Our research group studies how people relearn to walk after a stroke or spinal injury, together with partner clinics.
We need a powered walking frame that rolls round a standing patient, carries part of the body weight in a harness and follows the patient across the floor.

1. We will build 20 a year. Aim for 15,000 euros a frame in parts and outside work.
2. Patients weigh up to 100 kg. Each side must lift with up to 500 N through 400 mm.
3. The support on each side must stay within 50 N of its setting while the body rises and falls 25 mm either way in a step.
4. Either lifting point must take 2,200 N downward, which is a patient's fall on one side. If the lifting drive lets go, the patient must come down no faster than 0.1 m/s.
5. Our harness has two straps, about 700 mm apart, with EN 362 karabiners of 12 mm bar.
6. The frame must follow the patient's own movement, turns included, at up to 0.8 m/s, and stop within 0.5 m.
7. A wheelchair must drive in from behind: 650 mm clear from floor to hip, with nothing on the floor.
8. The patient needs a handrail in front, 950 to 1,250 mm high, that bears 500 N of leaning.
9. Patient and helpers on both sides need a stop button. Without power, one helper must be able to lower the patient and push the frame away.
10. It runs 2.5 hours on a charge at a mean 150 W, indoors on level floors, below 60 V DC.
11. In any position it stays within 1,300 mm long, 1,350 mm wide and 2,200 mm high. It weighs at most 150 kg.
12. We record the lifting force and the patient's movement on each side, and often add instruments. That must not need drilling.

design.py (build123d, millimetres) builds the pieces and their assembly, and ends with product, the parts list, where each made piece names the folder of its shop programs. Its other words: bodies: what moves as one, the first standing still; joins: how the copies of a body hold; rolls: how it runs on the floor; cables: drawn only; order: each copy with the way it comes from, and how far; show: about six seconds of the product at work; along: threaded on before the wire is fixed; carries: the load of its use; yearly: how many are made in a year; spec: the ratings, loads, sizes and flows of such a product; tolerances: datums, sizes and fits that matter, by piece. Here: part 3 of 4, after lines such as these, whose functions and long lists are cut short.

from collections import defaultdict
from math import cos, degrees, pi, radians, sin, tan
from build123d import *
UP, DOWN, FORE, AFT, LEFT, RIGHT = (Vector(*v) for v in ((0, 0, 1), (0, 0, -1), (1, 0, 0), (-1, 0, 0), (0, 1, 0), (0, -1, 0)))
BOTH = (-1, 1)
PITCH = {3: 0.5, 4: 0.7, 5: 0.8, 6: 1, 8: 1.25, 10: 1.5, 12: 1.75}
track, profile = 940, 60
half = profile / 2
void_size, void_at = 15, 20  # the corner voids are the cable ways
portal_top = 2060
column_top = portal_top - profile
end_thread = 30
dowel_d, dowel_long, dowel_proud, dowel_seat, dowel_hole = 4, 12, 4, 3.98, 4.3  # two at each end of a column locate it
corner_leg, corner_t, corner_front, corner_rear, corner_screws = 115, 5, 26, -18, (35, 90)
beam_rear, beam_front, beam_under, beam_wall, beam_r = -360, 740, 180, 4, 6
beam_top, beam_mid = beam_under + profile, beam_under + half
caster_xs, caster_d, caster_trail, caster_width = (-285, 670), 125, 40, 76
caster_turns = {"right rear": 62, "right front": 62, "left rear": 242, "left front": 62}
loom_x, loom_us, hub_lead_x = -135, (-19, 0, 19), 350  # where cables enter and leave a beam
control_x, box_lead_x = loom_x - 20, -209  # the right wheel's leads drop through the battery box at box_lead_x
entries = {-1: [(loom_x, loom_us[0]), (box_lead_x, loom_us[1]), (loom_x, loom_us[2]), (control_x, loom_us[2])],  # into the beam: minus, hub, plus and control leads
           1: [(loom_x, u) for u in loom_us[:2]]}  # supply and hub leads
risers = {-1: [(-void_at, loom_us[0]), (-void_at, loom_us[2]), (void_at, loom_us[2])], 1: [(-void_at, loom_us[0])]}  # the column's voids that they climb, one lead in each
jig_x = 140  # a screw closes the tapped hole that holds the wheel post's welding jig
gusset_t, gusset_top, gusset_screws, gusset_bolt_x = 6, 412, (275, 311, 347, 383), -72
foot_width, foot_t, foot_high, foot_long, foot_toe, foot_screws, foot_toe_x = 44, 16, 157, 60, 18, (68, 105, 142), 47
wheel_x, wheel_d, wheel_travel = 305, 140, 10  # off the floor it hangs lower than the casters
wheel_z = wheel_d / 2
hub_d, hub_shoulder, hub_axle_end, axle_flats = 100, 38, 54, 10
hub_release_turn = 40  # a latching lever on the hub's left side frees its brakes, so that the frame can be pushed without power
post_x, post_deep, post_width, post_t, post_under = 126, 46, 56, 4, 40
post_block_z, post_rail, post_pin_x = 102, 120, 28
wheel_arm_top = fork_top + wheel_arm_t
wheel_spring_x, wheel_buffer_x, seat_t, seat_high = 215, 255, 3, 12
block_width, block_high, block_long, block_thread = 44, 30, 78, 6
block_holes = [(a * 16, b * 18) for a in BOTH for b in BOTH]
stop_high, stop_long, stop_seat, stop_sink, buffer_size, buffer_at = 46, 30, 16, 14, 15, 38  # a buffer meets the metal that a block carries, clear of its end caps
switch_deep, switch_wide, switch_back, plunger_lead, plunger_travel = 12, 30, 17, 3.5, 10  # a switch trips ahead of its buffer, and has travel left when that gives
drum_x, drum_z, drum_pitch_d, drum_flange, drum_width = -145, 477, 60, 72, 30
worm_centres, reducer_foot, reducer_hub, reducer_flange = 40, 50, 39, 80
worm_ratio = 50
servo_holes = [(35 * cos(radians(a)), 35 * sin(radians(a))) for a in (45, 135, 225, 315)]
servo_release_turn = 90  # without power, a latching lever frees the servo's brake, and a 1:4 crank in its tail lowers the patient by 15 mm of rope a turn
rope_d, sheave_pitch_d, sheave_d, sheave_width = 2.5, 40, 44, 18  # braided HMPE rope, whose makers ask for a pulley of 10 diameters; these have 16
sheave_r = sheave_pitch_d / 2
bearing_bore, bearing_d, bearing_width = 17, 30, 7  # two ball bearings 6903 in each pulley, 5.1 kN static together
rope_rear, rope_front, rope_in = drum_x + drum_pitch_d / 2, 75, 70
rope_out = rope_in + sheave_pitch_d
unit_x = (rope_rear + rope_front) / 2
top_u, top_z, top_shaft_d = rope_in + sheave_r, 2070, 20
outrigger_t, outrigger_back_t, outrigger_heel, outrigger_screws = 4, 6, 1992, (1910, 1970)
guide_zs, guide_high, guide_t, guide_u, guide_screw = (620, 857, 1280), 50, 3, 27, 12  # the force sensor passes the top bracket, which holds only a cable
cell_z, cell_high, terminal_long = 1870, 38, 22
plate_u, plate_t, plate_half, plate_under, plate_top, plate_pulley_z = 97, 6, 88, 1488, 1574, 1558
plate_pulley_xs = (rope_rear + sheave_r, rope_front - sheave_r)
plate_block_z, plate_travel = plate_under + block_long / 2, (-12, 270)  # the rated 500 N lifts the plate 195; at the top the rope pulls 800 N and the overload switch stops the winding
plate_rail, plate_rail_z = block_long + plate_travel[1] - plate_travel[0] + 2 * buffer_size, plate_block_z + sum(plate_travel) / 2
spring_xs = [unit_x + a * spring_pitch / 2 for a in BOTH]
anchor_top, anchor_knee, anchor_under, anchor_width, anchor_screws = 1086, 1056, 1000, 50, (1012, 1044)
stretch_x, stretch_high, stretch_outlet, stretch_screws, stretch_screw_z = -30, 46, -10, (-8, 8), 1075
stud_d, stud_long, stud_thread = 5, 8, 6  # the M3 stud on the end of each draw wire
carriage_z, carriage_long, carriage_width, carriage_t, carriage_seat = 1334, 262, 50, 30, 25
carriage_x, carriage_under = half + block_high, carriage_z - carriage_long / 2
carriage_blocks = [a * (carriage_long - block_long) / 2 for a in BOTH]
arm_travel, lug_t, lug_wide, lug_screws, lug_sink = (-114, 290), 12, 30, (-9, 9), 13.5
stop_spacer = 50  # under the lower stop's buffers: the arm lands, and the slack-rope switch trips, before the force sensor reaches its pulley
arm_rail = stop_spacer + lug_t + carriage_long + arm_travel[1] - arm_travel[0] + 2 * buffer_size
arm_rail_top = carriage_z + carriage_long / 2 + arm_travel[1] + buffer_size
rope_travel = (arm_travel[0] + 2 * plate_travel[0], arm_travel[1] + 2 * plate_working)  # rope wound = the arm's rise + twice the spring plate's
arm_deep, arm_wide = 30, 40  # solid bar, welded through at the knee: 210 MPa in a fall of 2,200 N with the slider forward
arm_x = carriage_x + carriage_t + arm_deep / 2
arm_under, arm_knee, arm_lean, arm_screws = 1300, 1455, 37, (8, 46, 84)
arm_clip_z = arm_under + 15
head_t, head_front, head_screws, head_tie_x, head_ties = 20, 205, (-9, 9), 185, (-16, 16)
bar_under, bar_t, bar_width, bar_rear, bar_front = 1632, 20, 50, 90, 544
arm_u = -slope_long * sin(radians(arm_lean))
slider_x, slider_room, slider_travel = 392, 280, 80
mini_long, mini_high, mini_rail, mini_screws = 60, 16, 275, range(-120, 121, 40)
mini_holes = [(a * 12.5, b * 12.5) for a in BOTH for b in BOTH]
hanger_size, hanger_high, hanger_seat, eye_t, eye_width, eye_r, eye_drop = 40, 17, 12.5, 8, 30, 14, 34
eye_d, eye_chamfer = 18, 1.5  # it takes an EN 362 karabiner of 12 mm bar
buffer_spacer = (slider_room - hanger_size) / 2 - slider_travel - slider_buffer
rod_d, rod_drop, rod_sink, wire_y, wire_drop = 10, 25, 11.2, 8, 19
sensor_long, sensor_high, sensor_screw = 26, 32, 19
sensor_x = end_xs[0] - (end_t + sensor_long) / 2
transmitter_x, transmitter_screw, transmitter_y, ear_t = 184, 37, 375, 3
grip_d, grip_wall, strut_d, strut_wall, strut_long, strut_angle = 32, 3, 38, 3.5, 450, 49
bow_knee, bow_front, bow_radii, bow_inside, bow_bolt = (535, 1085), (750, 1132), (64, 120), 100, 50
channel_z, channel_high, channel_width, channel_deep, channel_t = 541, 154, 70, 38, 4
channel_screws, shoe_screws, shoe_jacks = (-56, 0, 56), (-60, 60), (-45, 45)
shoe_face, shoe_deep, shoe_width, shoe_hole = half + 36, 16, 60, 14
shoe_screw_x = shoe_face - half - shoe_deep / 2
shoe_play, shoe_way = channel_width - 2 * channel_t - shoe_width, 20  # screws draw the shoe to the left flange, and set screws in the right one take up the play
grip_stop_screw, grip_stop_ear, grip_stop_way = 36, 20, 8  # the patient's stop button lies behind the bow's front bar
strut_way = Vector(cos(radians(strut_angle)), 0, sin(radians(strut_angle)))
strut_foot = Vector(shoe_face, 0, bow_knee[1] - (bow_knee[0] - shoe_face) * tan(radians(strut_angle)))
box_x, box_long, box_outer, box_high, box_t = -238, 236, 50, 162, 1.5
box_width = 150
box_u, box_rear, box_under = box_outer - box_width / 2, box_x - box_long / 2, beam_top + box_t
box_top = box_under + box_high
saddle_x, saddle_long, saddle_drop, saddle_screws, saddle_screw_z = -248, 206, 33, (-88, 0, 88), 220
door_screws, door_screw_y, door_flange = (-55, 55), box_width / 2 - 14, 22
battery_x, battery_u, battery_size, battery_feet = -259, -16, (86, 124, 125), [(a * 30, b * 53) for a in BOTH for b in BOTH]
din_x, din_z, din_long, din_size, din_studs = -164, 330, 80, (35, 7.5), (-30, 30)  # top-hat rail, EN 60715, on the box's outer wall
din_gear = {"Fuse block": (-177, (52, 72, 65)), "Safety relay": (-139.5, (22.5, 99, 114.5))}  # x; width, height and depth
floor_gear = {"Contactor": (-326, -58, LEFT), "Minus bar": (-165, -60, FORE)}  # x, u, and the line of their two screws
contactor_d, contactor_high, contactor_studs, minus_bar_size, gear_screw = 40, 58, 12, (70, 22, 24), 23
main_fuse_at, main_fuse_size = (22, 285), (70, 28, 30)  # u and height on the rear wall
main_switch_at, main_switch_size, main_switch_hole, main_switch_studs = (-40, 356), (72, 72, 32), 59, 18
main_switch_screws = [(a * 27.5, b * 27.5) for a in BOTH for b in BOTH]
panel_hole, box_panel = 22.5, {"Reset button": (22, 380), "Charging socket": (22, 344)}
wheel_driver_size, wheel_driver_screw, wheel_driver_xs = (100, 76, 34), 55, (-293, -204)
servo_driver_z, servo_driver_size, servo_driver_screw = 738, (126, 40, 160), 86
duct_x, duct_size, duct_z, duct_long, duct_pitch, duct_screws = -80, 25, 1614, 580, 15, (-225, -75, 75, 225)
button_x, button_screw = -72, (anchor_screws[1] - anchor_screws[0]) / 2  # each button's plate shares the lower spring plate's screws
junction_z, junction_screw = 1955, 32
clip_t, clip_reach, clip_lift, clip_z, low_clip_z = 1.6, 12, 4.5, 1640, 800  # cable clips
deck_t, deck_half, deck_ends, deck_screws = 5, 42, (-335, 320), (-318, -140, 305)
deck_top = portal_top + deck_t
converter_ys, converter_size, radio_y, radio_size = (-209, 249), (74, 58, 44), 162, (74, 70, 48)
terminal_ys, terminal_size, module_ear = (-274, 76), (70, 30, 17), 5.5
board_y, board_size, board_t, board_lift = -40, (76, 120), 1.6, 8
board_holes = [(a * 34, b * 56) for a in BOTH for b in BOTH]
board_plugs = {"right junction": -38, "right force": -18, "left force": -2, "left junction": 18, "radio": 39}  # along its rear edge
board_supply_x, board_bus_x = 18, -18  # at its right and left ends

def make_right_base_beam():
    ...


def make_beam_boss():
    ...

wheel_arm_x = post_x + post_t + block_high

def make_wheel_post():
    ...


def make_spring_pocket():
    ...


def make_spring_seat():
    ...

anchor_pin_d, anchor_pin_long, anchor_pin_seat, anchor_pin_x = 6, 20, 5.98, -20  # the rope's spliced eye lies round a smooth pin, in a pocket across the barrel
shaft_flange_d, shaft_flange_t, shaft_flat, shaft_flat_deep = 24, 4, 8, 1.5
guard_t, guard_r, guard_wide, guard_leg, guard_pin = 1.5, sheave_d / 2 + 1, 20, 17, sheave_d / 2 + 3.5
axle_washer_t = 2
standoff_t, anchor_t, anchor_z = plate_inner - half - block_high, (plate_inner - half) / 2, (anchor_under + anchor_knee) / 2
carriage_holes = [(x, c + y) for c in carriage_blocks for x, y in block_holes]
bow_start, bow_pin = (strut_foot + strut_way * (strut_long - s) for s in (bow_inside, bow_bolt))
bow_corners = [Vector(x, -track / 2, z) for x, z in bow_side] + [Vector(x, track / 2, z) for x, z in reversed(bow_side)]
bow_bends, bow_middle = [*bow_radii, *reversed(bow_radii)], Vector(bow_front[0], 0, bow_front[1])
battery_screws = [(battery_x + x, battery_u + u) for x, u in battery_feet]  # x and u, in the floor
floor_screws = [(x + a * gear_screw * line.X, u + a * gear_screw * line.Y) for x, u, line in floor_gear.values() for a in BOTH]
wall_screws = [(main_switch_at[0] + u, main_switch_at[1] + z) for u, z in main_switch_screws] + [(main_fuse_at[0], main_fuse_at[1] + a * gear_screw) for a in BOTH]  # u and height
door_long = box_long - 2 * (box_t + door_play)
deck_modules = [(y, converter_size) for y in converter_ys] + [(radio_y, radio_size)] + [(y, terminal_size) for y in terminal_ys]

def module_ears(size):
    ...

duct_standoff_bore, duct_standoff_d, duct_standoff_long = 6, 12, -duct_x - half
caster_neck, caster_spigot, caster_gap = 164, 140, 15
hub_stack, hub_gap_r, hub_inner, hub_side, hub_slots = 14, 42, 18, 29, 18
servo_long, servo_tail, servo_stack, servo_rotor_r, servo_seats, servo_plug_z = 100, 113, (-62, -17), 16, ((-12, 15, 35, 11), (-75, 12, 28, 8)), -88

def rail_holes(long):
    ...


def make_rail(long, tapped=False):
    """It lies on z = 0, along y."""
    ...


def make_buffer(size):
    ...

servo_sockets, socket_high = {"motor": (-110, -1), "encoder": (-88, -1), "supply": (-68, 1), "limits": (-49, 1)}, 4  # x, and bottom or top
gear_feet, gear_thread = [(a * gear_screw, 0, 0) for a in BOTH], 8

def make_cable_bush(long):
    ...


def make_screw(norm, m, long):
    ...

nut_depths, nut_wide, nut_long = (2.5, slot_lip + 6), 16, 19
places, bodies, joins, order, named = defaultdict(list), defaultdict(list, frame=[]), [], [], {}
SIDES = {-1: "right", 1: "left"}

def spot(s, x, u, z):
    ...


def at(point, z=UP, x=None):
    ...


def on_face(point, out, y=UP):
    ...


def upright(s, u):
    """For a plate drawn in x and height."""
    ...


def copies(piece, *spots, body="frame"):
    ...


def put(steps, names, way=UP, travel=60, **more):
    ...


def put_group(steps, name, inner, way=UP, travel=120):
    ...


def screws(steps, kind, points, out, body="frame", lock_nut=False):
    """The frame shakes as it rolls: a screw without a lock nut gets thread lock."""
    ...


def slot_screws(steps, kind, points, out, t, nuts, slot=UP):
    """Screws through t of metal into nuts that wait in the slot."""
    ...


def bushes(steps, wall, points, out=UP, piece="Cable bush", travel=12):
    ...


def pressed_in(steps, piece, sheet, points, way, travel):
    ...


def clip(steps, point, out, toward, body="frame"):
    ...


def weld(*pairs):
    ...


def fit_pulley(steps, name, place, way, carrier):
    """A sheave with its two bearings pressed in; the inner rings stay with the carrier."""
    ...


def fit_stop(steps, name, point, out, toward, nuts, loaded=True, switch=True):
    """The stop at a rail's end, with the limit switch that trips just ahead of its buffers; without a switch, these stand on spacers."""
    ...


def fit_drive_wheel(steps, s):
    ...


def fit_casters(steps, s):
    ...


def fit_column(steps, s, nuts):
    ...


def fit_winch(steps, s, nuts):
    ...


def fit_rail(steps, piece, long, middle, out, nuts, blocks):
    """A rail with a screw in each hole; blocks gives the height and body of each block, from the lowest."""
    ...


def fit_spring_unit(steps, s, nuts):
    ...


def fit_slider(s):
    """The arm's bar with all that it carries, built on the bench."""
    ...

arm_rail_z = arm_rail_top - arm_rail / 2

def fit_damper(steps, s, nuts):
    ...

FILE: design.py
def fit_arm(steps, s, nuts):
    side, out, crank = SIDES[s], LEFT * s, []
    arm = side + " arm"
    fit_rail(steps, "Arm rail", arm_rail, spot(s, half, 0, arm_rail_z), FORE, nuts, [(carriage_z + z, arm) for z in carriage_blocks])
    for a, end in ((-1, "lower"), (1, "upper")):
        fit_stop(steps, f"{arm} {end}", spot(s, half, 0, arm_rail_z + a * (arm_rail + stop_long) / 2), FORE, DOWN * a, nuts, loaded=a < 0, switch=a > 0)
    carriage = []
    named[arm] = put(carriage, copies("Carriage", on_face(spot(s, carriage_x, 0, carriage_z), FORE), body=arm))
    named[arm + " lug"] = put(carriage, copies("Rope lug", at(spot(s, rope_front, 0, carriage_under - lug_t / 2), UP, out), body=arm), DOWN)
    screws(carriage, "Countersunk screw M6x25", [spot(s, rope_front, u, carriage_under - lug_t) for u in lug_screws], DOWN, arm)
    end = spot(s, rope_front, rope_in, carriage_under)
    named[arm + " terminal"] = put(carriage, copies("Arm rope terminal", at(end), body=arm))
    put(carriage, copies("Lock nut M6", at(end + DOWN * lug_t, DOWN), body=arm), DOWN, 15)
    put_group(steps, side + " carriage", carriage, FORE)
    screws(steps, "Cap screw M5x30", [spot(s, carriage_x + carriage_seat, u, carriage_z + z) for u, z in carriage_holes], FORE, arm)
    lean = UP * cos(radians(arm_lean)) - out * sin(radians(arm_lean))
    post = put(crank, copies(side.capitalize() + " arm post", at(spot(s, arm_x, 0, arm_under)), body=arm))
    slope = put(crank, copies("Arm slope", at(spot(s, arm_x, 0, arm_knee), lean, AFT * s), body=arm))
    head = put(crank, copies("Arm head", at(spot(s, 0, arm_u, bar_under - head_t / 2)), body=arm))
    weld((post, slope), (slope, head))
    put_group(crank, side + " arm bar", fit_slider(s), UP, 40)
    screws(crank, "Button screw M8x35", [spot(s, arm_x, arm_u + u, bar_under + bar_t) for u in head_screws], UP, arm)
    screws(crank, "Button screw M8x35", [spot(s, head_tie_x, arm_u + u, bar_under - head_t) for u in head_ties], DOWN, arm)
    clip(crank, spot(s, bar_rear, arm_u, bar_under + bar_t / 2), AFT, out, arm)
    screws(crank, "Button screw M6x12", [spot(s, bar_rear - clip_t, arm_u, bar_under + bar_t / 2)], AFT, arm)
    put_group(steps, arm, crank, FORE)
    screws(steps, "Button screw M8x50", [spot(s, arm_x + arm_deep / 2, 0, carriage_z + z) for z in arm_screws], FORE, arm)
    flank = spot(s, arm_x, -arm_wide / 2, arm_clip_z)
    clip(steps, flank, -out, FORE, arm)
    screws(steps, "Button screw M6x12", [flank - out * clip_t], -out, arm)
    clip(steps, spot(s, 0, -half, clip_z), -out, AFT)
    slot_screws(steps, "Button screw M6x16", [spot(s, 0, -half, clip_z)], -out, clip_t, nuts)


def fit_panel_part(steps, piece, point, out, t):
    put(steps, copies(piece, at(point, out)), out, 50)
    put(steps, copies("Panel nut", at(point - out * t, -out)), -out, 42)


def fit_stop_button(steps, s, u, z):
    """Its plate lies on a face that looks outward, at u."""
    button, face, out = [], spot(s, 0, u, z), LEFT * s
    put(button, copies("Button plate", at(face + out * guide_t / 2, RIGHT, FORE)))
    fit_panel_part(button, "Stop button", face + FORE * button_x + out * guide_t, out, guide_t)
    put_group(steps, SIDES[s] + " stop button", button, out)


def fit_battery_box(steps):
    box, door, middle, floor = [], [], spot(-1, box_x, box_u, box_under + box_high / 2), box_under + box_t
    tray = put(box, copies("Battery box", at(middle)))
    weld((put(box, copies("Box saddle", at(spot(-1, saddle_x, half + box_t, box_under))), DOWN), tray))
    ears = [spot(-1, wheel_driver_xs[0] + a * wheel_driver_screw, 0, box_top) for a in BOTH]
    pressed_in(box, "Clinch nut", tray, [p + DOWN * box_t for p in ears], DOWN, 10)
    studs = [spot(-1, din_x + x, box_outer, din_z) for x in din_studs]
    pressed_in(box, "Flush stud", tray, studs, LEFT, -15)
    rail = put(box, copies("DIN rail", on_face(spot(-1, din_x, box_outer - box_t, din_z), LEFT)), LEFT, box_width)
    put(box, copies("Lock nut M4", *[at(p + LEFT * (box_t + 1), LEFT) for p in studs]), LEFT, box_width)
    bushes(box, tray, [spot(-1, box_lead_x, u, box_top) for u in loom_us[1:]])
    for piece, (u, z) in box_panel.items():
        fit_panel_part(box, piece, spot(-1, box_rear, u, z), AFT, box_t)
    put(box, copies("Main fuse", at(spot(-1, box_rear + box_t, *main_fuse_at), FORE, UP)), FORE, 30)
    put(box, copies("Main switch", on_face(spot(-1, box_rear + box_t, *main_switch_at), AFT)), FORE, 30)
    screws(box, "Button screw M4x8", [spot(-1, box_rear, u, z) for u, z in wall_screws], AFT)
    for piece, (x, u, line) in floor_gear.items():
        put(box, copies(piece, at(spot(-1, x, u, floor), UP, line)), LEFT, box_width)
    screws(box, "Button screw M4x8", [spot(-1, x, u, box_under) for x, u in floor_screws], DOWN)
    put(box, copies("Battery", at(spot(-1, battery_x, battery_u, floor))), LEFT, box_width)
    screws(box, "Button screw M5x10", [spot(-1, x, u, box_under) for x, u in battery_screws], DOWN)
    put(box, copies("Wheel driver", at(spot(-1, wheel_driver_xs[0], 0, box_top))))
    screws(box, "Button screw M4x8", [p + UP * ear_t for p in ears], UP)
    panel = put(door, copies("Battery door", at(middle + LEFT * box_width / 2)))
    for way in (FORE, AFT):
        pressed_in(door, "Clinch nut", panel, [middle + way * (door_long / 2 - box_t) + Vector(0, door_screw_y, z) for z in door_screws], -way, 10)
    put_group(steps, "battery box", box, AFT, 260)
    screws(steps, "Button screw M4x8", [spot(-1, saddle_x + x, half + box_t, saddle_screw_z) for x in saddle_screws], RIGHT)
    bushes(steps, tray, [spot(-1, x, u, box_under + box_t) for x, u in entries[-1]])
    for piece, (x, _) in din_gear.items():
        module = put(steps, copies(piece, on_face(spot(-1, x, box_outer - box_t, din_z), LEFT)), LEFT, box_width)
        joins.append([module[0], rail[0], "snap"])
    put_group(steps, "battery door", door, LEFT, 60)
    for way in (FORE, AFT):
        screws(steps, "Button screw M4x8", [middle + way * box_long / 2 + Vector(0, door_screw_y, z) for z in door_screws], way)


def fit_electrics(steps, s, nuts):
    def rear(z):
        return spot(s, -half, 0, z)

    put(steps, copies("Servo driver", at(rear(servo_driver_z))), AFT)
    slot_screws(steps, "Button screw M5x16", [rear(servo_driver_z + a * servo_driver_screw) for a in BOTH], AFT, ear_t, nuts)
    put(steps, copies("Duct standoff", *[at(rear(duct_z + z), AFT) for z in duct_screws]), AFT)
    put(steps, copies("Wiring duct", on_face(spot(s, duct_x, 0, duct_z), AFT)), AFT)
    slot_screws(steps, "Cap screw M5x65", [rear(duct_z + z) for z in duct_screws], AFT, duct_standoff_long + 1.5, nuts)
    put(steps, copies("Junction box", on_face(rear(junction_z), AFT)), AFT)
    slot_screws(steps, "Button screw M5x16", [rear(junction_z + a * junction_screw) for a in BOTH], AFT, ear_t, nuts)
    if s < 0:
        fit_battery_box(steps)
        clip(steps, spot(s, 0, half, low_clip_z), RIGHT, AFT)
        slot_screws(steps, "Button screw M6x16", [spot(s, 0, half, low_clip_z)], RIGHT, clip_t, nuts)
    else:
        _, wide, high = wheel_driver_size
        put(steps, copies("Wheel driver", on_face(spot(s, wheel_driver_xs[1], high / 2, beam_top + wide / 2), RIGHT)), LEFT)
        screws(steps, "Button screw M4x8", [spot(s, wheel_driver_xs[1] + a * wheel_driver_screw, 0, beam_top + ear_t) for a in BOTH], UP)


def fit_top_beam(column_nuts):
    beam, deck, nuts, level = [], [], [], portal_top - half
    bushes(beam, put(beam, copies("Top beam", at((0, 0, level), LEFT, FORE))), [spot(s, x, u, portal_top) for s in SIDES for x, u in risers[s]],
           piece="Cable liner", travel=profile + 5)
    put(beam, nuts, LEFT, track + profile)
    put_group(order, "top beam", beam)
    for s, side in SIDES.items():
        out, cell, outrigger = LEFT * s, [], []
        put(order, copies("Corner bracket", at(spot(s, corner_front, -half, column_top), AFT, LEFT if s < 0 else DOWN)), (DOWN - out).normalized(), 40)
        slot_screws(order, "Button screw M8x16", [spot(s, 0, -half, column_top - k) for k in corner_screws], -out, corner_t, column_nuts[s])
        slot_screws(order, "Button screw M8x16", [spot(s, 0, -half - k, column_top) for k in corner_screws], DOWN, corner_t, nuts, LEFT)
        back = put(outrigger, copies("Outrigger back", upright(s, half + outrigger_back_t / 2)))
        collar = spot(s, 0, top_u, top_z)
        sleeve = put(outrigger, copies("Shaft collar", at(collar, FORE, out)), out)
        for way in (FORE, AFT):
            cheek = put(outrigger, copies("Outrigger cheek", at(spot(s, 0, 0, 0) + way * (half - outrigger_t / 2), FORE * s, out)), way)
            weld((cheek, back), (sleeve, cheek))
        put_group(order, side + " outrigger", outrigger, out)
        slot_screws(order, "Button screw M8x20", [spot(s, 0, half, z) for z in outrigger_screws], out, outrigger_back_t, column_nuts[s])
        screws(order, "Cap screw M12x30", [spot(s, 0, half + outrigger_back_t, level)], out)
        put(order, copies("Pulley shaft", at(spot(s, unit_x, top_u, top_z), FORE, out)), FORE, 220)
        screws(order, "Set screw M6x6", [collar + out * (top_shaft_d / 2 - shaft_flat_deep + 6)], out)
        for x, way, end in ((rope_rear, AFT, "rear"), (rope_front, FORE, "front")):
            centre = spot(s, x, top_u, top_z)
            fit_pulley(order, f"{side} {end} top pulley", at(centre, way), way, "frame")
            for k in range(2):
                put(order, copies("Washer M10", at(centre + way * (bearing_width + k * axle_washer_t), way)), way, 10)
            face = centre + way * (bearing_width + 2 * axle_washer_t + guard_t)
            put(order, copies("Rope guard", at(face - out * (guard_r + guard_t), way, -out)), way, 20)
            screws(order, "Button screw M10x20", [face], way)
        sensor = spot(s, rope_rear, rope_in, cell_z)
        named[side + " force sensor"] = put(cell, copies("Force sensor", at(sensor), body=side + " force sensor"))
        for way in (UP, DOWN):
            named[side + " force sensor"] = named[side + " force sensor"] + put(cell, copies("Sensor rope terminal, thread lock", at(sensor + way * cell_high / 2, way), body=side + " force sensor"), way, 12)
        put_group(order, side + " force sensor", cell, AFT)
        seat = Vector(-half, s * transmitter_y, level)
        put(order, copies("Transmitter", on_face(seat, AFT)), AFT)
        slot_screws(order, "Button screw M5x16", [seat + LEFT * a * transmitter_screw for a in BOTH], AFT, ear_t, nuts, LEFT)
    put(deck, copies("Deck plate", at((0, 0, portal_top + deck_t / 2))))
    for piece, (y, size) in zip(("Converter 12 V", "Converter 24 V", "Radio link", "Terminal block", "Terminal block"), deck_modules):
        put(deck, copies(piece, at((0, y, deck_top))))
        screws(deck, "Button screw M4x8", [Vector(0, y + e, deck_top + ear_t) for e in module_ears(size)], UP)
    posts = [Vector(x, board_y + y, deck_top) for x, y in board_holes]
    put(deck, copies("Board spacer", *map(at, posts)), UP, 10)
    put(deck, copies("Controller board", at((0, board_y, deck_top + board_lift))))
    screws(deck, "Button screw M3x6", [p + UP * (board_lift + board_t) for p in posts], UP)
    put_group(order, "deck", deck)
    slot_screws(order, "Button screw M6x16", [Vector(0, y, portal_top) for y in deck_screws], UP, deck_t, nuts, LEFT)


def fit_handrail():
    rail = []
    put(rail, copies("Handrail bow", Location()))
    put(rail, copies("Handrail stop", on_face(bow_middle, AFT, LEFT)), AFT)
    screws(rail, "Button screw M4x8", [bow_middle + Vector(-grip_stop_ear, a * grip_stop_screw, 0) for a in BOTH], AFT)
    for s, side in SIDES.items():
        leg, out, foot = [], LEFT * s, strut_foot + LEFT * s * track / 2
        shoe = put(leg, copies("Strut shoe", at(spot(s, half + shoe_screw_x, 0, channel_z) + LEFT * shoe_play / 2)))
        weld((put(leg, copies("Strut", at(foot, strut_way, LEFT.cross(strut_way))), FORE), shoe))
        put_group(rail, side + " strut", leg, -strut_way, bow_inside + 20)
        pin = bow_pin + LEFT * s * track / 2
        screws(rail, "Button screw M6x45", [pin - out * strut_d / 2], -out, lock_nut=True)
        put(rail, copies("Lock nut M6", at(pin + out * strut_d / 2, out)), out, 12)
    put_group(order, "handrail", rail, FORE, 60)
    for way, kind, zs in ((LEFT, "Button screw M8x16", shoe_screws), (RIGHT, "Set screw M6x6", shoe_jacks)):
        screws(order, kind, [spot(s, half + shoe_screw_x, 0, channel_z + z) + way * channel_width / 2 for s in BOTH for z in zs], way)


def lay_out():
    column_nuts = {s: [] for s in SIDES}
    for s, side in SIDES.items():
        steps = []
        beam = put(steps, copies(side.capitalize() + " base beam", at(spot(s, 0, 0, beam_mid))))
        for x, way in ((gusset_bolt_x, LEFT), (half + foot_toe_x, UP)):
            weld((put(steps, copies("Beam boss", at(spot(s, x, 0, beam_mid), way)), way, profile + 5), beam))
        weld((put(steps, copies("Wheel post", at(spot(s, post_x, 0, 0))), DOWN), beam))
        weld((put(steps, copies("Spring pocket", at(spot(s, wheel_spring_x, 0, beam_under))), DOWN, profile), beam))
        bushes(steps, beam, [spot(s, x, u, beam_top) for x, u in risers[s] + entries[s] * (s > 0)])
        bushes(steps, beam, [spot(s, hub_lead_x, 0, beam_under)], DOWN)
        fit_drive_wheel(steps, s)
        fit_casters(steps, s)
        for fit in (fit_column, fit_winch, fit_spring_unit, fit_arm, fit_electrics, fit_damper):
            fit(steps, s, column_nuts[s])
        screws(steps, "Button screw M6x12", [spot(s, jig_x, 0, beam_top)], UP)
        put_group(order, side + " side", steps, LEFT * s, 300)
    fit_top_beam(column_nuts)
    fit_handrail()


lay_out()


# Axes
wound = 360 / (pi * drum_pitch_d)  # degrees of the drum for a millimetre of rope


def axes():
    """Joints, and what drives, couples, loads and stops them."""
    m = defaultdict(list)

    def joint(name, kind, on, point, axis, **more):
        m["joints"].append({"name": name, "type": kind, "on": on, "moves": name, "at": point, "axis": axis, **more})

    def stop(name, value, a, b):
        m["stops"].append({"joint": name, "at": value, "between": [a, b]})

    for s, side in SIDES.items():
        fork, wheel, drum, worm, arm, slider, plate, cell = (f"{side} {n}" for n in ("fork", "wheel", "drum", "worm", "arm", "slider", "spring plate", "force sensor"))
        joint(fork, "slide", "frame", spot(s, wheel_arm_x, 0, post_block_z), UP, range=[-wheel_travel, wheel_travel], holds_by="load")
        stop(fork, -wheel_travel, *named[fork + " stop"])
        stop(fork, wheel_travel, named[fork][0], named[fork + " buffer"][0])
        m["springs"].append({"copy": named[fork + " spring"][0], "from": [fork, spot(s, wheel_spring_x, 0, wheel_arm_top + seat_t)],
                             "to": ["frame", spot(s, wheel_spring_x, 0, beam_top - beam_wall - seat_t)]})
        joint(wheel, "hinge", fork, spot(s, wheel_x, 0, wheel_z), LEFT)
        m["drives"].append({"joint": wheel, "by": named[wheel][:2], "rated": 6.5, "peak": 13, "speed": 660, "brake": True})  # 93 N a wheel at 10 A, twice that at the driver's 20 A; up to 0.8 m a second
        joint(wheel + " release", "hinge", fork, spot(s, wheel_x, 0, wheel_z), LEFT, range=[0, hub_release_turn], holds_by=named[wheel + " release"])
        for x, end in zip(caster_xs, ("rear", "front")):
            name, turn = f"{side} {end} caster", radians(caster_turns[f"{side} {end}"])
            trail = Vector(cos(turn), sin(turn), 0)
            joint(name, "hinge", "frame", spot(s, x, 0, caster_neck), UP)
            joint(name + " wheel", "hinge", name, spot(s, x, 0, caster_d / 2) + trail * caster_trail, UP.cross(trail))

        # 1.27 N m x 50 x 0.6 gives 38 N m, or 1,270 N of rope pull, at 11 A; the driver's 20 A give 69 N m; 3,000 rpm winds 188 mm a second
        joint(drum, "hinge", "frame", spot(s, drum_x, rope_in, drum_z), LEFT, range=[v * wound for v in rope_travel])
        m["drives"].append({"joint": drum, "by": named[side + " servo"], "rated": 35, "peak": 69, "speed": 360, "brake": True})
        joint(worm, "hinge", "frame", spot(s, drum_x, 0, drum_z + worm_centres), FORE)
        joint(drum + " release", "hinge", "frame", spot(s, drum_x - reducer_flange + servo_plug_z, 0, drum_z + worm_centres), RIGHT,
              range=[0, servo_release_turn], holds_by=named[drum + " release"])
        joint(cell, "cord", "frame", spot(s, rope_rear, rope_in, top_z), DOWN, range=rope_travel)
        joint(arm, "slide", "frame", spot(s, carriage_x, 0, carriage_z), UP, range=arm_travel)
        m["couples"] += [{"follows": worm, "drive": drum, "ratio": worm_ratio, "between": named[worm], "unit": True},
                         {"follows": cell, "drive": drum, "ratio": 1 / wound, "drum": named[drum][0]},
                         {"follows": arm, "drive": cell, "ratio": 1, "cable": True}]  # at a steady load; more load lifts the plate, whose two falls take the rest of rope_travel
        stop(arm, arm_travel[0], named[arm + " lug"][0], named[arm + " lower buffer"][0])
        stop(arm, arm_travel[1], named[arm][0], named[arm + " upper buffer"][0])
        for x, end, way in ((rope_rear, "rear", -s), (rope_front, "front", s)):
            name = f"{side} {end} top pulley"
            joint(name, "hinge", "frame", spot(s, x, top_u, top_z), AFT * way)
        for x, end in zip(plate_pulley_xs, ("rear", "front")):
            joint(f"{side} {end} plate pulley", "hinge", plate, spot(s, x, rope_out, plate_pulley_z), LEFT)

        joint(plate, "slide", "frame", spot(s, 0, half + block_high, plate_block_z), UP, range=plate_travel, holds_by="load")
        for value, end in zip(plate_travel, ("lower", "upper")):
            stop(plate, value, named[plate + " standoff"][0], named[f"{plate} {end} buffer"][0])
        for x, copy in zip(spring_xs, named[plate + " springs"]):
            m["springs"].append({"copy": copy, "from": ["frame", spot(s, x, plate_u, anchor_top)], "to": [plate, spot(s, x, plate_u, plate_under)]})
        face = half + stop_high + switch_deep / 2
        for name, point, way, cam in ((plate + " lower", spot(s, 0, face, plate_under + plate_travel[0]), DOWN, named[plate + " standoff"]),
                                      (plate + " upper", spot(s, 0, face, plate_under + block_long + plate_travel[1]), UP, named[plate + " standoff"]),
                                      (arm + " upper", spot(s, face, 0, arm_rail_top - buffer_size), UP, named[arm])):
            joint(name + " plunger", "slide", "frame", point, way, range=[0, plunger_travel])
            m["followers"].append({"joint": name + " plunger", "between": [named[name + " plunger"][0], cam[0]], "toward": -1})

        eye = spot(s, slider_x, arm_u, bar_under - mini_high - eye_drop)
        joint(slider, "slide", arm, spot(s, slider_x, arm_u, bar_under - mini_high), FORE, range=[-slider_travel, slider_travel])
        for a, buffer, copy in zip(BOTH, named[slider + " buffers"], named[slider + " springs"]):
            stop(slider, a * slider_travel, named[slider][0], buffer)
            m["springs"].append({"copy": copy, "from": [slider, spot(s, slider_x + a * hanger_size / 2, arm_u, bar_under - rod_drop)],
                                 "to": [arm, spot(s, slider_x + a * slider_room / 2, arm_u, bar_under - rod_drop)]})
        m["tools"].append({"on": named[slider][0], "at": eye + DOWN * eye_d / 2, "payload_kg": 50})
    return m


# Rails: the 48 V 10 Ah battery (60 A, 100 A peak), through the 60 A main fuse and the 100 A main switch, feeds the 100 A contactor and, through a 5 A fuse, both converters.
#   48 V 60 A after the contactor, for the four motors' 42 A rated and 80 A peak: up the right column to its terminal block in two single cores of 10 mm2, plus and minus;
#     on to the left terminal block in two of 6 mm2 behind a 40 A fuse; 25 A fuses for the servo drivers, 15 A for the wheel drivers (the right one's is in the fuse block);
#   54.6 V 5 A from the charging socket to the battery, through a 7.5 A fuse;
#   24 V 3 A for the safety relay and, through it, for the brakes of both winches and both wheels; 12 V 3 A for board, transmitters and radio; the board makes its own 3.3 V.
# Stop loop, in two channels: the buttons on the handrail and on both columns, in series into the safety relay. It drops the contactor and the brakes' 24 V at once,
#   so all four brakes close, and stays off until the reset button is pressed; the contactor then precharges the drivers before it closes.
# The control lead (12 cores) joins box and deck: the converters' feed, the brakes' 24 V to and from the relay, the stop loop and its state, and CAN for the right wheel driver.
# Each hub motor (10 A, 20 A peak), with its brake, Hall sensors and encoder: its wheel driver, by the hub lead.
# Each servo motor (11 A, 20 A peak at its driver's limit) and its brake: its servo driver, by the motor lead; its encoder by the encoder lead.
# Each driver takes 48 V, 24 V and CAN by its supply lead; CAN and the stop loop's state reach the board by the bus lead.
#   Its JST XH plug enters none of the board's JST PH sockets, which all have 12 V on pin 1 and ground on pin 2.
# Each force sensor: its transmitter on the top beam, then an analogue input of the board.
# Each slider sensor (through the arm's transmitter), stretch sensor, top and overload switch (on one input) and slack-rope switch: the junction box, then the board.
#   The switches' second contacts go by the limit lead to the servo driver, and act without the board: top and overload switch, in series, block winding only,
#   and the slack-rope switch paying out only. So after an overload the winch still lowers and the wheels still run.
# Each brake's release lever has a switch, in its motor's lead, which keeps that driver off while the brake is freed.
# Leads that climb a column are drawn in with their crimped contacts, which pass the grommets, and get their keyed plug housings after; they unplug at box, driver and deck.
# Each lead but the single cores is a cable of several cores, drawn as one; the bottom of a hanging loop rides with the moving end
def cable(d, *runs, finish="black rubber", r=None, radii={}):
    """Each run is a body and the corners that it carries; the corners are rounded to 3.2 diameters, or as radii says by their number."""
    corners = [(body, Vector(p)) for body, *points in runs for p in points]
    points = [p for _, p in corners]
    through = [[corners[0][0], points[0], (points[1] - points[0]).normalized()]]
    for k, (before, (body, corner), after) in enumerate(zip(points, corners[1:], points[2:]), 1):
        into, on = (corner - before).normalized(), (after - corner).normalized()
        cut = radii.get(k, r or 3.2 * d) * tan(radians(into.get_angle(on)) / 2)
        for point, way in ((corner - into * cut, into), (corner + on * cut, on)):
            if (point - through[-1][1]).length > 0.5:
                through.append([body, point, way])
    if (points[-1] - through[-1][1]).length > 0.5:
        through.append([corners[-1][0], points[-1], (points[-1] - points[-2]).normalized()])
    return {"d": d, "finish": finish, "through": through}


def run(s, *corners, body="frame"):
    return body, *[spot(s, *c) for c in corners]


ROPE = "#8f9490 plastic"


def ropes(s):
    side, crown, dip, end = SIDES[s], top_z + sheave_r, plate_pulley_z - sheave_r, cell_high / 2 + terminal_long
    cell, arm, plate, wire = side + " force sensor", side + " arm", side + " spring plate", bar_under - wire_drop
    return [
        cable(rope_d, run(s, *[(rope_rear, rope_in, z) for z in (drum_z, guide_zs[1])]), run(s, (rope_rear, rope_in, cell_z - end), body=cell), finish=ROPE),
        cable(rope_d, run(s, (rope_front, rope_in, carriage_under + terminal_long), body=arm), run(s, (rope_front, rope_in, crown), (rope_front, rope_out, crown)),
              run(s, (rope_front, rope_out, dip), (rope_rear, rope_out, dip), body=plate), run(s, (rope_rear, rope_out, crown), (rope_rear, rope_in, crown)),
              run(s, (rope_rear, rope_in, cell_z + end), body=cell), finish=ROPE, r=sheave_r),
        cable(0.8, run(s, (sensor_x + sensor_long / 2, arm_u + s * wire_y, wire), body=arm), run(s, (slider_x - hanger_size / 2 - stud_long, arm_u + s * wire_y, wire), body=side + " slider"), finish="steel"),
        cable(0.8, run(s, (stretch_x, plate_u + stretch_outlet, anchor_top + stretch_high)), run(s, (stretch_x, plate_u, plate_under - stud_long), body=plate), finish="steel"),
    ]


loom_z, plug_z, lane_z, duct_top = beam_under + 16, deck_top + 9, portal_top + 2, duct_z + duct_long / 2
fuse_under, fuse_top = (din_z + a * din_gear["Fuse block"][1][1] / 2 for a in BOTH)
terminal_rear, board_rear, board_plug_z = -terminal_size[0] / 2, -board_size[0] / 2, deck_top + board_lift + board_t + 2.5


def terminal_u(s):
    return s * terminal_ys[s > 0] - track / 2


def drive_leads(s):
    u, side, (inner, middle, outer) = terminal_u(s), SIDES[s], loom_us
    face, past = wheel_driver_xs[s > 0] + wheel_driver_size[0] / 2 - 3, -21.5
    if s < 0:  # through the battery box
        supply, hub = ([(face, v, box_top + 21), (box_lead_x, v, box_top + 21)] for v in (outer, middle))
        supply, hub = supply + [(box_lead_x, outer, box_top - 14), (box_lead_x + 13, outer, fuse_top)], hub + [(box_lead_x, middle, loom_z)]
    else:
        supply = [(face, -4, 300), (loom_x + 1, -4, 300), (loom_x, inner, 252), (loom_x, inner, loom_z), (-void_at, inner, loom_z), (-void_at, inner, portal_top + 25),
                  (-59, -83, lane_z + 1), (-59, u + 55, lane_z), (-59, u + 10, plug_z), (terminal_rear, u + 10, plug_z)]
        hub = [(face, middle + 3, 275), (loom_x + 1, middle + 3, 275), (loom_x, middle, 250), (loom_x, middle, loom_z)]
    motor, plug, socket = drum_x - reducer_flange + servo_plug_z, drum_z + worm_centres + 46, servo_driver_size[2] / 2 + socket_high
    x = {name: -half + place[0] for name, place in servo_sockets.items()}
    return [
        cable(7, run(s, *supply)),
        cable(7, run(s, *hub, (0, middle, loom_z), (50, past, loom_z), (wheel_spring_x + 25, past, loom_z),
                     (wheel_spring_x + 80, middle, loom_z + 8), (hub_lead_x, middle, loom_z + 8), (hub_lead_x, middle, 158)),
              run(s, (wheel_x + 25, -74, 140), (wheel_x, -74, wheel_z), (wheel_x, -hub_stack, wheel_z), body=side + " fork")),
        cable(8, run(s, (terminal_rear, u, plug_z), (-69, u, plug_z), (-69, u + 50, lane_z), (-69, -5, lane_z), (-69, -5, column_top), (x["supply"], -5, duct_top + 30),
                     (x["supply"], -5, servo_driver_z + socket))),
        *[cable(d, run(s, (x[name], v, servo_driver_z - socket), (x[name], v, plug + 23), (motor, v, plug + 23), (motor, v, plug))) for name, d, v in (("motor", 7, -3), ("encoder", 5, 4))],
    ]

def sensor_leads(s):
    side, arm, top = SIDES[s], SIDES[s] + " arm", bar_under + bar_t + 14
    socket, low, gland, level = -half - 12, junction_z - junction_screw + 7, transmitter_y - track / 2, portal_top - half
    switch, slot, lead = half + stop_high + switch_deep / 2, duct_z - 14.5 * duct_pitch, rope_rear + 8
    way_in, held, rear = duct_z - duct_pitch / 2, (rope_rear + clip_reach, guide_u - guide_t - clip_lift), bar_rear - clip_lift
    switch_end = (plate_rail + stop_long) / 2 + switch_back
    flank, column = (arm_x + clip_reach, -arm_wide / 2 - clip_lift), (-clip_reach, -half - clip_lift)

    def to_board(plug, z):
        y = board_y + board_plugs[f"{side} {plug}"]
        return "frame", (-44, y + s * 50, z), (-62, y, z), (-62, y, board_plug_z), (board_rear, y, board_plug_z)

    return [
        cable(3, run(s, (lead, rope_in - 8, cell_z), (lead, 50, cell_z), (lead, 50, 1530), (-88, 36, 1530), body=side + " force sensor"),
              run(s, (-88, 36, way_in), (-95, 20, way_in), (-95, 2.5, way_in), (-95, 2.5, 1980), (-90, -25, level - 15), (-44, -25, level - 15), (-44, gland + 36, level - 15))),
        cable(4, run(s, (-44, gland - 36, level + 15)), to_board("force", level + 15)),
        cable(3, run(s, *[(x, arm_u + s * y, z) for x, y, z in ((transmitter_x + 36, 15, top), (sensor_x + 5, 15, top), (sensor_x + 5, 37, top),
                                                               (sensor_x + 5, 37, bar_under - 16), (sensor_x + 5, 24, bar_under - 16))], body=arm)),
        cable(4, run(s, (transmitter_x - 36, arm_u + 15, top), (rear, arm_u + clip_reach, top), (rear, arm_u + clip_reach, 1545), (*flank, 1435), (*flank, arm_clip_z - 25),
                     (flank[0], column[1], 1230), (*column, 1230), body=arm),
              run(s, (*column, clip_z - 20), (*column, clip_z + 15), (socket, column[1], clip_z + 50), (socket, column[1], junction_z - 5), (socket, -18, junction_z - 5))),
        cable(3, run(s, (switch, switch_wide / 2, arm_rail_top + 4), (switch, 46, arm_rail_top + 4), (switch, 46, junction_z + 19), (socket, 46, junction_z + 19), (socket, 18, junction_z + 19))),
        cable(3, run(s, (0, switch, plate_rail_z + switch_end), (0, switch, junction_z - 10), (socket, switch, junction_z - 10), (socket, 18, junction_z - 10))),
        cable(4, run(s, (socket, -5, low), (socket, -5, duct_top + 13), (-86, 7.5, duct_top + 13), (-86, 7.5, servo_driver_z + servo_driver_size[2] / 2 + socket_high))),
        cable(3, run(s, (0, switch, plate_rail_z - switch_end), (0, switch, slot), (-91, 40, slot), (-91, 6, slot), (-91, 6, duct_top + 8), (socket, 4, duct_top + 8), (socket, 4, low))),
        cable(4, run(s, (stretch_x - 15, 67, anchor_top + 23), (stretch_x - 30, 67, anchor_top + 23), (*held, 1150), (*held, guide_zs[-1] + 12), (-99.5, 6.5, guide_zs[-1] + 38),
                     (-99.5, 6.5, duct_top + 13), (socket, 13, duct_top + 13), (socket, 13, low))),
        cable(5, run(s, (socket, -10, 2 * junction_z - low), (socket, -10, column_top - 2), (-44, gland - 45, column_top - 2), (-44, gland - 85, level - 15)), to_board("junction", level - 15)),
    ]


def stop_leads():
    """From the handrail's button through bow, strut and shoe to the right column's button, and from each column's button up its duct to the terminal block."""
    beside, y, u = LEFT.cross(strut_way) * 9, -track / 2, terminal_u(1)
    inside = [bow_middle + AFT * grip_d / 2, bow_middle, bow_corners[2], bow_corners[1]]
    inside += [strut_foot + LEFT * y + strut_way * k + beside * (k > 30) for k in (strut_long, strut_long - bow_inside, 25)]
    gap, held = half + channel_t + 3.5, (-clip_reach, half + clip_lift)
    duct = [(button_x, 68, anchor_z + 11), (button_x, 68, 1075), (-78, -6, 1200), (-89, -6, 1300), (-89, -6, duct_top + 20), (-58, -16, 1980), (-50, -16, lane_z - 2)]
    return [
        cable(4, ("frame", *inside), run(-1, (shoe_face - 4, -2, channel_z), (gap, 8, channel_z), (gap, 16, channel_z + 40), (gap, 16, 640), (gap, 38, 670), (10, 38, 705), (*held, 740),
                                         (*held, 930), (button_x, 68, 980), (button_x, 68, anchor_z - 11)), radii={2: bow_radii[1], 3: bow_radii[0]}),
        cable(4, run(-1, *duct, (-50, -110, lane_z - 2), (-31, -150, plug_z), (-31, terminal_u(-1) + terminal_size[1] / 2, plug_z))),
        cable(4, run(1, *duct, (-50, u + 35, lane_z - 2), (-50, u + 5, plug_z - 5), (terminal_rear, u + 5, plug_z - 5))),
    ]


def supply_leads():
    (inner, _, outer), rear, front, wall, base = loom_us, battery_x - battery_size[0] / 2, battery_x + battery_size[0] / 2, box_rear + box_t, box_under + box_t
    (fuse_x, (fuse_wide, _, _)), (relay_x, (_, relay_high, _)) = din_gear.values()
    (contactor_x, contactor_u, _), (bar_x, bar_u, _) = floor_gear.values()
    (main_u, main_z), (switch_u, switch_z), (reset_u, reset_z), (socket_u, socket_z) = main_fuse_at, main_switch_at, *box_panel.values()
    studs, can, over, lane = contactor_x + contactor_studs, base + contactor_high, base + battery_size[2] + 11, battery_u - battery_size[1] / 2 - 10
    bar_side, red, right, left = bar_u + minus_bar_size[1] / 2, "red rubber", terminal_ys[0], terminal_ys[1]
    edge, (y12, y24), board = terminal_size[1] / 2, converter_ys, board_size[1] / 2
    inlet, floor = terminal_u(-1) + edge, beam_under + beam_wall + 4.3

    def link(k, finish="black rubber"):
        ends = [[(terminal_rear, y, plug_z + k), (-62 - k, y, plug_z + k), (-62 - k, y - s * 35, 2028 + k), (-35, y - s * 75, 2028 + k)] for s, y in ((-1, right + 10), (1, left - 10))]
        return cable(5, ("frame", *ends[0], *reversed(ends[1])), finish=finish)

    return [
        # plus: battery, main fuse, main switch, contactor, deck
        cable(7, run(-1, (rear, main_u, main_z - gear_screw), (wall + main_fuse_size[2], main_u, main_z - gear_screw)), finish=red),
        cable(7, run(-1, (wall + 24, main_u - main_fuse_size[1] / 2, main_z + 20), (studs, switch_u + main_switch_studs, main_z + 20), (studs, switch_u + main_switch_studs, switch_z - 4)), finish=red),
        cable(7, run(-1, (studs, contactor_u, switch_z - 4), (studs, contactor_u, can + 12)), finish=red),
        cable(7, run(-1, (contactor_x - contactor_studs, contactor_u - 4, can + 6), (contactor_x - contactor_studs, lane, can + 6), (loom_x, lane, base + 30), (loom_x, outer, base + 30),
                     (loom_x, outer, loom_z), (-void_at, outer, loom_z), (-void_at, outer, portal_top + 30), (12, -50, plug_z + 6), (12, -120, plug_z), (12, inlet, plug_z)), finish=red),
        # minus: battery, minus bar, deck and fuse block
        cable(7, run(-1, (front, bar_u, base + 12), (bar_x - minus_bar_size[0] / 2, bar_u, base + 12))),
        cable(7, run(-1, (loom_x, bar_side, base + 19), (loom_x, inner, base + 19), (loom_x, inner, loom_z), (-void_at, inner, loom_z), (-void_at, inner, portal_top + 26),
                     (-16, -90, plug_z), (-16, inlet, plug_z))),
        cable(5, run(-1, (fuse_x - 13, bar_side, base + 16), (fuse_x - 13, -10, base + 16), (fuse_x - 13, -10, fuse_under))),
        # into the fuse block: switched plus, contactor, charging socket, battery, safety relay and control lead; and the reset button
        cable(4, run(-1, (studs, contactor_u, switch_z + 4), (studs, contactor_u, over), (fuse_x - 18, -17, over), (fuse_x - 18, -17, fuse_top)), finish=red),
        cable(5, run(-1, (studs - 2, contactor_u - 12, can), (studs - 2, contactor_u - 12, over + 7), (fuse_x + 10, -18, over + 7), (fuse_x + 10, -18, fuse_top))),
        cable(4, run(-1, (box_rear + 24, socket_u, socket_z), (rear - 6, socket_u, socket_z), (rear - 6, 38, over), (fuse_x - 18, 38, over), (fuse_x - 18, 38, fuse_top))),
        cable(5, run(-1, (front, -12, din_z), (fuse_x - fuse_wide / 2, -12, din_z))),
        cable(4, run(-1, (relay_x, 32, din_z - relay_high / 2), (relay_x, 32, base + 22), (fuse_x + 7, 32, base + 22), (fuse_x + 7, 32, fuse_under))),
        cable(8, run(-1, (control_x, outer, fuse_under), (control_x, outer, floor), (void_at, outer, floor), (void_at, outer, portal_top + 33), (26, -70, plug_z), (26, inlet, plug_z))),
        cable(4, run(-1, (box_rear + 40, reset_u, reset_z), (rear + 10, reset_u, reset_z), (battery_x, -9, over + 14), (relay_x, -9, over + 14), (relay_x, -9, din_z + relay_high / 2))),
        link(5.5, red), link(0), link(-5.5),
        cable(5, ("frame", (board_supply_x, right + edge, plug_z), (board_supply_x, y12 - converter_size[1] / 2, plug_z))),
        cable(4, ("frame", (board_supply_x, y12 + converter_size[1] / 2, board_plug_z), (board_supply_x, board_y - board, board_plug_z))),
        cable(4, ("frame", (board_bus_x, board_y + board, board_plug_z), (board_bus_x, left - edge, board_plug_z))),
        cable(4, ("frame", (-28, left + edge, plug_z + 3), (-28, left + 24, plug_z + 3), (-52, left + 50, plug_z + 3), (-52, y24, plug_z + 3), (-converter_size[0] / 2, y24, plug_z + 3))),
        cable(4, ("frame", (board_rear, board_y + board_plugs["radio"], board_plug_z), (-53, board_y + board_plugs["radio"], board_plug_z), (-53, left - 30, plug_z + 10),
                  (-53, radio_y, plug_z + 10), (-radio_size[0] / 2, radio_y, plug_z + 10))),
    ]


def cables():
    return [c for s in SIDES for group in (ropes, drive_leads, sensor_leads) for c in group(s)] + stop_leads() + supply_leads()


def thread(d, start, end, male=False, pitch=None):
    return {"male": male, "d": d, "pitch": pitch or PITCH[d], "from": start, "to": end}


def threads(d, points, way, depth):
    return [thread(d, Vector(p), Vector(p) + way * depth) for p in points]


def bought(name, finish, material, grams, tapped=None):
    return {"bought": name, "finish": finish, "material": material, "grams": grams, **({"threads": tapped} if tapped else {})}


S235, S355, DC01, ALU, SHEET_ALU = "mild steel S235", "structural steel S355", "steel DC01", "aluminium 6061-T6", "aluminium 5052-H32"
GREY, WHITE, SLATE, ZINC, BLACK = "#a8a39b paint", "#f2f0f2 paint", "#8b8ea6 anodised aluminium", "zinc steel", "black plastic"
HUB = "hub motor 5.5 inch, brushless direct drive, 48 V 200 W, with Hall sensors, encoder and 8 N m power-off brake 24 V with latching hand release and its switch"
REDUCER = "worm gearbox reducer size 040, 50:1, 18 mm hollow output"
SERVO = "servo motor 60 mm, 48 V 400 W, 1.27 N m, 3000 rpm, with encoder, 1.5 N m power-off brake with latching hand release and its switch, and a 5 mm hexagon socket in its tail"
CASTER = "heavy-duty twin-wheel caster 125 mm with die-cast housing and pedal lock, 220 kg, M12 bolt hole"
SWITCH = "plunger limit switch, two positive-break contacts 48 V 3 A"
DAMPER = "hydraulic safety damper 30/12, double-acting, 420 stroke, no gas force, with ball rod ends; in push and in pull its valve shuts at 0.35 m/s, bleeds at 40 mm/s and relieves at 1.3 kN"
ARM_RAIL = f"profile rail size 20, {arm_rail} long, with two blocks"
PLATE_RAIL = f"profile rail size 20, {plate_rail} long, with one block"
SLIDER_RAIL = f"miniature profile rail size 15, {mini_rail} long, with one long block"
PANEL = [thread(22, (0, 0, 0), (0, 0, -20), True, 1.5)]
GEAR = threads(4, gear_feet, UP, gear_thread)
BLOCK = threads(5, [(x, y, block_high) for x, y in block_holes], DOWN, block_thread)

MADE = [
    (S235, GREY, "Right base beam, Left base beam, Beam boss, Foot gusset, Wheel post, Shelf floor, Shelf back, Shelf cheek, Guide bracket, Strut channel, Strut shoe, Spring pocket"),
    (S355, GREY, "Wheel arm, Fork cheek, Right arm post, Left arm post, Arm slope, Arm head"),
    (S355, "#74747f paint", "Strut"),
    (S355, "#5fa8c0 paint", "Outrigger back, Outrigger cheek, Shaft collar"),
    (S355, "#c9bcd0 paint", "Corner bracket"),
    (S355, WHITE, "Upper spring plate, Lower spring plate"),
    (DC01, WHITE, "Battery box, Battery door, Box saddle"),
    (DC01, "#9a9a9a paint", "Slider cover"),
    (DC01, ZINC, "Rope guard"),
    (S355, ZINC, "Rope lug, End washer, Button plate, Damper arm"),
    ("free-cutting steel 11SMnPb30", ZINC, "Spring seat, Pulley spacer"),
    (S235, ZINC, "Stop sleeve, Foot nut"),
    ("alloy steel 42CrMo4", "blackened steel", "Pulley shaft, Drum shaft"),
    ("aluminium 6063-T6", SLATE, "Column, Top beam"),
    (ALU, "#a9b4d0 anodised aluminium", "Arm bar"),
    (ALU, "aluminium", "Foot bracket, Drum, Sheave, Plate standoff, Anchor block, Rail stop, Load stop, Carriage, Slider end, Duct standoff, Damper foot, Damper spacer"),
    ("aluminium 7075-T6", "aluminium", "Hanger"),
    (SHEET_ALU, "aluminium", "Deck plate"),
    ("stainless steel 304", "stainless steel", "Handrail bow, Spring rod"),
    ("acetal (POM)", BLACK, "Rope guide"),
    ("spring steel", "steel", "Wheel spring, Main spring, Centring spring"),
    ("FR4", "#1c2c5c plastic", "Controller board"),
]
BOUGHT = {
    "Caster plate": bought(CASTER, ZINC, "steel", 280, threads(12, [(0, 0, beam_under)], DOWN, end_thread)),
    "Caster housing": bought(CASTER, "#8e93ab paint", "aluminium", 800),
    "Caster wheels": bought(CASTER, "#6f6f86 plastic", "PA6", 440),
    "Caster tyre": bought(CASTER, "black rubber", "TPU", 50),
    "Hub axle": bought(HUB, "steel", "steel", 190, [thread(12, (0, 0, a * hub_axle_end), (0, 0, a * hub_shoulder), True) for a in BOTH]),
    "Hub stator": bought(HUB, "steel", "steel", 720),
    "Hub winding": bought(HUB, "copper", "copper", 250),
    "Hub brake": bought(HUB, "blackened steel", "steel", 190),
    "Hub release": bought(HUB, ZINC, "steel", 35),
    "Hub rotor": bought(HUB, "steel", "steel", 520),
    "Hub cover": bought(HUB, GREY, "aluminium", 130),
    "Hub bearing": bought(HUB, "steel", "steel", 40),
    "Hub tyre": bought(HUB, "#0a84f0 plastic", "TPU", 360),
    "Reducer housing": bought(REDUCER, "#1560b8 paint", "aluminium", 1000, threads(5, [(-reducer_flange, y, worm_centres + z) for y, z in servo_holes], FORE, 9)),
    "Reducer cover": bought(REDUCER, "aluminium", "aluminium", 100),
    "Reducer output bearing": bought(REDUCER, "steel", "steel", 115),
    "Worm input bearing": bought(REDUCER, "steel", "steel", 80),
    "Worm end bearing": bought(REDUCER, "steel", "steel", 45),
    "Worm shaft": bought(REDUCER, "steel", "steel", 240),
    "Worm wheel": bought(REDUCER, "bronze", "bronze", 580),
    "Servo housing": bought(SERVO, "#2a2a2c paint", "aluminium", 380),
    "Servo stator": bought(SERVO, "copper", "steel", 480),
    "Servo rotor": bought(SERVO, "steel", "steel", 400),
    "Servo brake": bought(SERVO, "blackened steel", "steel", 200),
    "Servo release": bought(SERVO, "blackened steel", "steel", 20),
    "Servo encoder": bought(SERVO, "green plastic", "FR4", 15),
    "Servo front bearing": bought(SERVO, "steel", "steel", 45),
    "Servo rear bearing": bought(SERVO, "steel", "steel", 22),
    "Wheel rail": bought("profile rail size 20, 120 long, tapped from below, with one block", "steel", "steel", 270,
                         threads(6, [(0, y, 0) for y in rail_holes(post_rail)], UP, 10)),
    "Wheel rail block": bought("profile rail size 20, 120 long, tapped from below, with one block", "steel", "steel", 300, BLOCK),
    "Plate rail": bought(PLATE_RAIL, "steel", "steel", 855),
    "Plate rail block": bought(PLATE_RAIL, "steel", "steel", 300, BLOCK),
    "Arm rail": bought(ARM_RAIL, "steel", "steel", 1660),
    "Arm rail block": bought(ARM_RAIL, "steel", "steel", 300, BLOCK),
    "Slider rail": bought(SLIDER_RAIL, "steel", "steel", 290),
    "Slider rail block": bought(SLIDER_RAIL, "steel", "steel", 90, threads(3, [(x, y, mini_high) for x, y in mini_holes], DOWN, 4.5)),
    "Buffer": bought("rubber buffer 15 x 15, M4 stud", "black rubber", "rubber", 6, [thread(4, (0, 0, 0), (0, 0, -6), True)]),
    "Slider buffer": bought("rubber buffer 10 x 10, M4 stud", "black rubber", "rubber", 3, [thread(4, (0, 0, 0), (0, 0, -6), True)]),
    "Buffer spacer": bought("hexagon spacer M4 x 30, male and female", ZINC, "steel", 9, [thread(4, (0, 0, 0), (0, 0, -8), True), thread(4, (0, 0, buffer_spacer), (0, 0, buffer_spacer - 9))]),
    "Stop spacer": bought(f"hexagon spacer M4 x {stop_spacer}, male and female", ZINC, "steel", 20, [thread(4, (0, 0, 0), (0, 0, -6), True), thread(4, (0, 0, stop_spacer), (0, 0, stop_spacer - 7))]),
    "Damper body": bought(DAMPER, "#8b8ea6 paint", "steel", 1100),
    "Damper rod": bought(DAMPER, "chrome", "steel", 500),
    "Lowering crank": bought("geared hand crank 1:4, 60 mm throw, with side grip and 5 mm hexagon bit", BLACK, "aluminium", 300),
    "Wire stud, thread lock": bought("crimped M3 end stud of a sensor's draw wire", "brass", "brass", 1, [thread(3, (0, 0, 0), (0, 0, -stud_thread), True)]),
    "Force sensor": bought("S-type tension load cell 3 kN, M6", "steel", "steel", 120, [thread(6, (0, 0, a * cell_high / 2), (0, 0, a * (cell_high / 2 - 9.5))) for a in BOTH]),
    "Sensor rope terminal, thread lock": bought("eye bolt M6 x 8 with thimble for a spliced 2.5 mm rope", "stainless steel", "stainless steel", 14, [thread(6, (0, 0, 0), (0, 0, -8), True)]),
    "Arm rope terminal": bought("eye bolt M6 x 20 with thimble for a spliced 2.5 mm rope", "stainless steel", "stainless steel", 16, [thread(6, (0, 0, 0), (0, 0, -20), True)]),
    "Rope turns": bought("HMPE rope 2.5 mm, 12-strand braid, heat set, 9 kN", ROPE, "HDPE", 4),
    "Limit switch": bought(SWITCH, BLACK, "PA6", 50),
    "Switch plunger": bought(SWITCH, "steel", "steel", 8),
    "Displacement sensor": bought("draw-wire displacement sensor 250 mm, potentiometer", "#d01414 paint", "aluminium", 110),
    "Stretch sensor": bought("draw-wire sensor 750 mm, potentiometer", "#0c78b4 paint", "aluminium", 120,
                             threads(4, [(x, -plate_t / 2, stretch_screw_z - anchor_top) for x in stretch_screws], RIGHT, 9)),
    "Transmitter": bought("sensor transmitter 12 V, 0 to 5 V out", WHITE, "aluminium", 90),
    "Junction box": bought("sensor junction box, five M8 sockets", BLACK, "PA6", 60),
    "Wheel driver": bought("brushless motor driver 48 V 10 A, 20 A peak, CAN, with brake output", "#1a1a1a paint", "aluminium", 330),
    "Servo driver": bought("servo driver 48 V 12 A, 20 A peak, CAN, with limit switch inputs, brake output and braking resistor", "#0a2a66 paint", "aluminium", 850),
    "Converter 24 V": bought("DC converter 48 V to 24 V 3 A", "#d8bc10 paint", "aluminium", 260),
    "Converter 12 V": bought("DC converter 48 V to 12 V 3 A", "#d8bc10 paint", "aluminium", 260),
    "Radio link": bought("wireless serial server 12 V 3 W", "#1a1a1a paint", "aluminium", 150),
    "Terminal block": bought("fused distribution block 48 V 100 A, with keyed sockets and 40 A, 25 A and 15 A blade fuses", "white plastic", "PA6", 30),
    "Battery": bought("lithium-ion battery pack 48 V 10 Ah, 60 A, 100 A peak, cased, with four M5 inserts, protection board and thermistor", "#2450a0 paint", "aluminium", 2700, threads(5, [(x, y, 0) for x, y in battery_feet], UP, 10)),
    "Contactor": bought("sealed DC contactor 48 V 100 A with coil diode and two M4 inserts", BLACK, "PA6", 190, GEAR),
    "Safety relay": bought("two-channel safety relay 24 V for DIN rail, 22.5 wide, two force-guided contacts 6 A, one auxiliary contact, manual reset", "yellow plastic", "PA6", 200),
    "Fuse block": bought("fuse block 58 V for DIN rail, with 15 A, 7.5 A and 5 A fuses, precharge relay and control terminals", "grey plastic", "PA6", 160),
    "Main fuse": bought("MIDI fuse 58 V 60 A in a covered holder with two M4 inserts", BLACK, "PA6", 50, GEAR),
    "Minus bar": bought("covered bus bar 100 A with two M4 inserts", BLACK, "PA6", 60, GEAR),
    "DIN rail": bought(f"top-hat rail EN 60715 35 x 7.5, {din_long} long", ZINC, "steel", 28),
    "Stop button": bought("emergency stop button 22 mm, latching, two break contacts 48 V 3 A", "red plastic", "PA6", 50, PANEL),
    "Handrail stop": bought("emergency stop button 16 mm, latching, two break contacts 48 V 3 A, in a saddle housing for 32 mm tube", "red plastic", "PA6", 60),
    "Reset button": bought("push button 22 mm, one make contact 48 V 3 A", "blue plastic", "PA6", 35, PANEL),
    "Main switch": bought("battery main switch 48 V 100 A, panel mounted, with two M8 studs and four M4 inserts", "red plastic", "PA6", 200,
                          threads(4, [(x, y, 0) for x, y in main_switch_screws], DOWN, gear_thread)),
    "Charging socket": bought("charging socket 22 mm, 58 V 5 A", BLACK, "PA6", 25, PANEL),
    "Panel nut": bought("panel nut M22 x 1.5", BLACK, "PA6", 3, [thread(22, (0, 0, 0), (0, 0, 5), pitch=1.5)]),
    "Cable bush": bought("push-in rubber grommet for an 11 mm hole", "black rubber", "rubber", 1),
    "Cable liner": bought("push-in rubber sleeve grommet for an 11 mm hole, 60 long", "black rubber", "rubber", 3),
    "Cable clip": bought("cushioned P-clip for 4 mm cable, M6 hole", ZINC, "steel", 5),
    "Circlip": bought("internal circlip DIN 472 30 x 1.2", "blackened steel", "spring steel", 2) | {"flexible": True},
    "Wiring duct": bought("slotted wiring duct 25 x 25, 580 long", "white plastic", "PVC", 80),
    "Board spacer": bought("hexagon spacer M3 x 8, male and female", "brass", "brass", 2, [thread(3, (0, 0, 0), (0, 0, -5), True), thread(3, (0, 0, board_lift), (0, 0, board_lift - 6))]),
    "Reducer key": bought("parallel key DIN 6885 A 6 x 6 x 56", "steel", "steel", 15),
    "Drum key": bought("parallel key DIN 6885 A 6 x 6 x 20", "steel", "steel", 5),
    **{f"Slot nut M{m}": bought(f"roll-in T-slot nut M{m} with spring ball, for 10 mm slot", ZINC, "steel", 16, [thread(m, (0, 0, -nut_depths[0]), (0, 0, -nut_depths[1]))]) for m in (5, 6, 8)},
    "Bearing inner ring": {"bought": "BEARING 6903"},
    "Bearing outer ring": {"bought": "BEARING 6903"},
    "Axle nut, thread lock": {"bought": "ISO4032 M12"},
    "Lock nut M6": {"bought": "ISO7040 M6"},
    "Lock nut M4": {"bought": "ISO10511 M4"},
    "Dowel": {"bought": f"ISO2338 {dowel_d}x{dowel_long}"},
    "Anchor pin": {"bought": f"ISO2338 {anchor_pin_d}x{anchor_pin_long}"},
    "Nut M10": {"bought": "ISO4032 M10"},
    "Clinch nut": {"bought": "CLINCH M4"},
    "Flush stud": {"bought": "STUD M4x10"},
    "Washer M5": {"bought": "ISO7089 M5"},
    "Washer M10": {"bought": "ISO7089 M10"},
}
NORMS = {"Cap": "ISO4762", "Button": "ISO7380", "Countersunk": "ISO10642", "Hexagon": "ISO4017", "Set": "ISO4026"}
SCREWS = {name: {"bought": f"{NORMS[name.split()[0]]} {name.split()[2].strip(',')}"} for name in places if " screw M" in name}


def placed(name, piece=None):
    """The copies of a piece; a screw is built from its name."""
    if piece is None:
        norm, size = SCREWS[name]["bought"].split(" M")
        piece = make_screw(norm, *map(int, size.split("x")))
    return [place * piece for place in places[name]]


if __name__ == "__main__":
    assembly = Compound(children=[
        *placed("Right base beam", make_right_base_beam()),  # Right base beam
        *placed("Beam boss", make_beam_boss()),  # Beam boss
        *placed("Wheel post", make_wheel_post()),  # Wheel post
        *placed("Spring pocket", make_spring_pocket()),  # Spring pocket
        *placed("Cable bush", make_cable_bush(8)),  # Cable bush
        *placed("Cable liner", make_cable_bush(profile)),  # Cable liner
        *placed("Spring seat", make_spring_seat()),  # Spring seat
        *placed("Buffer", make_buffer(buffer_size)),  # Buffer
        *placed("Wheel rail", make_rail(post_rail, tapped=True)),  # Wheel rail
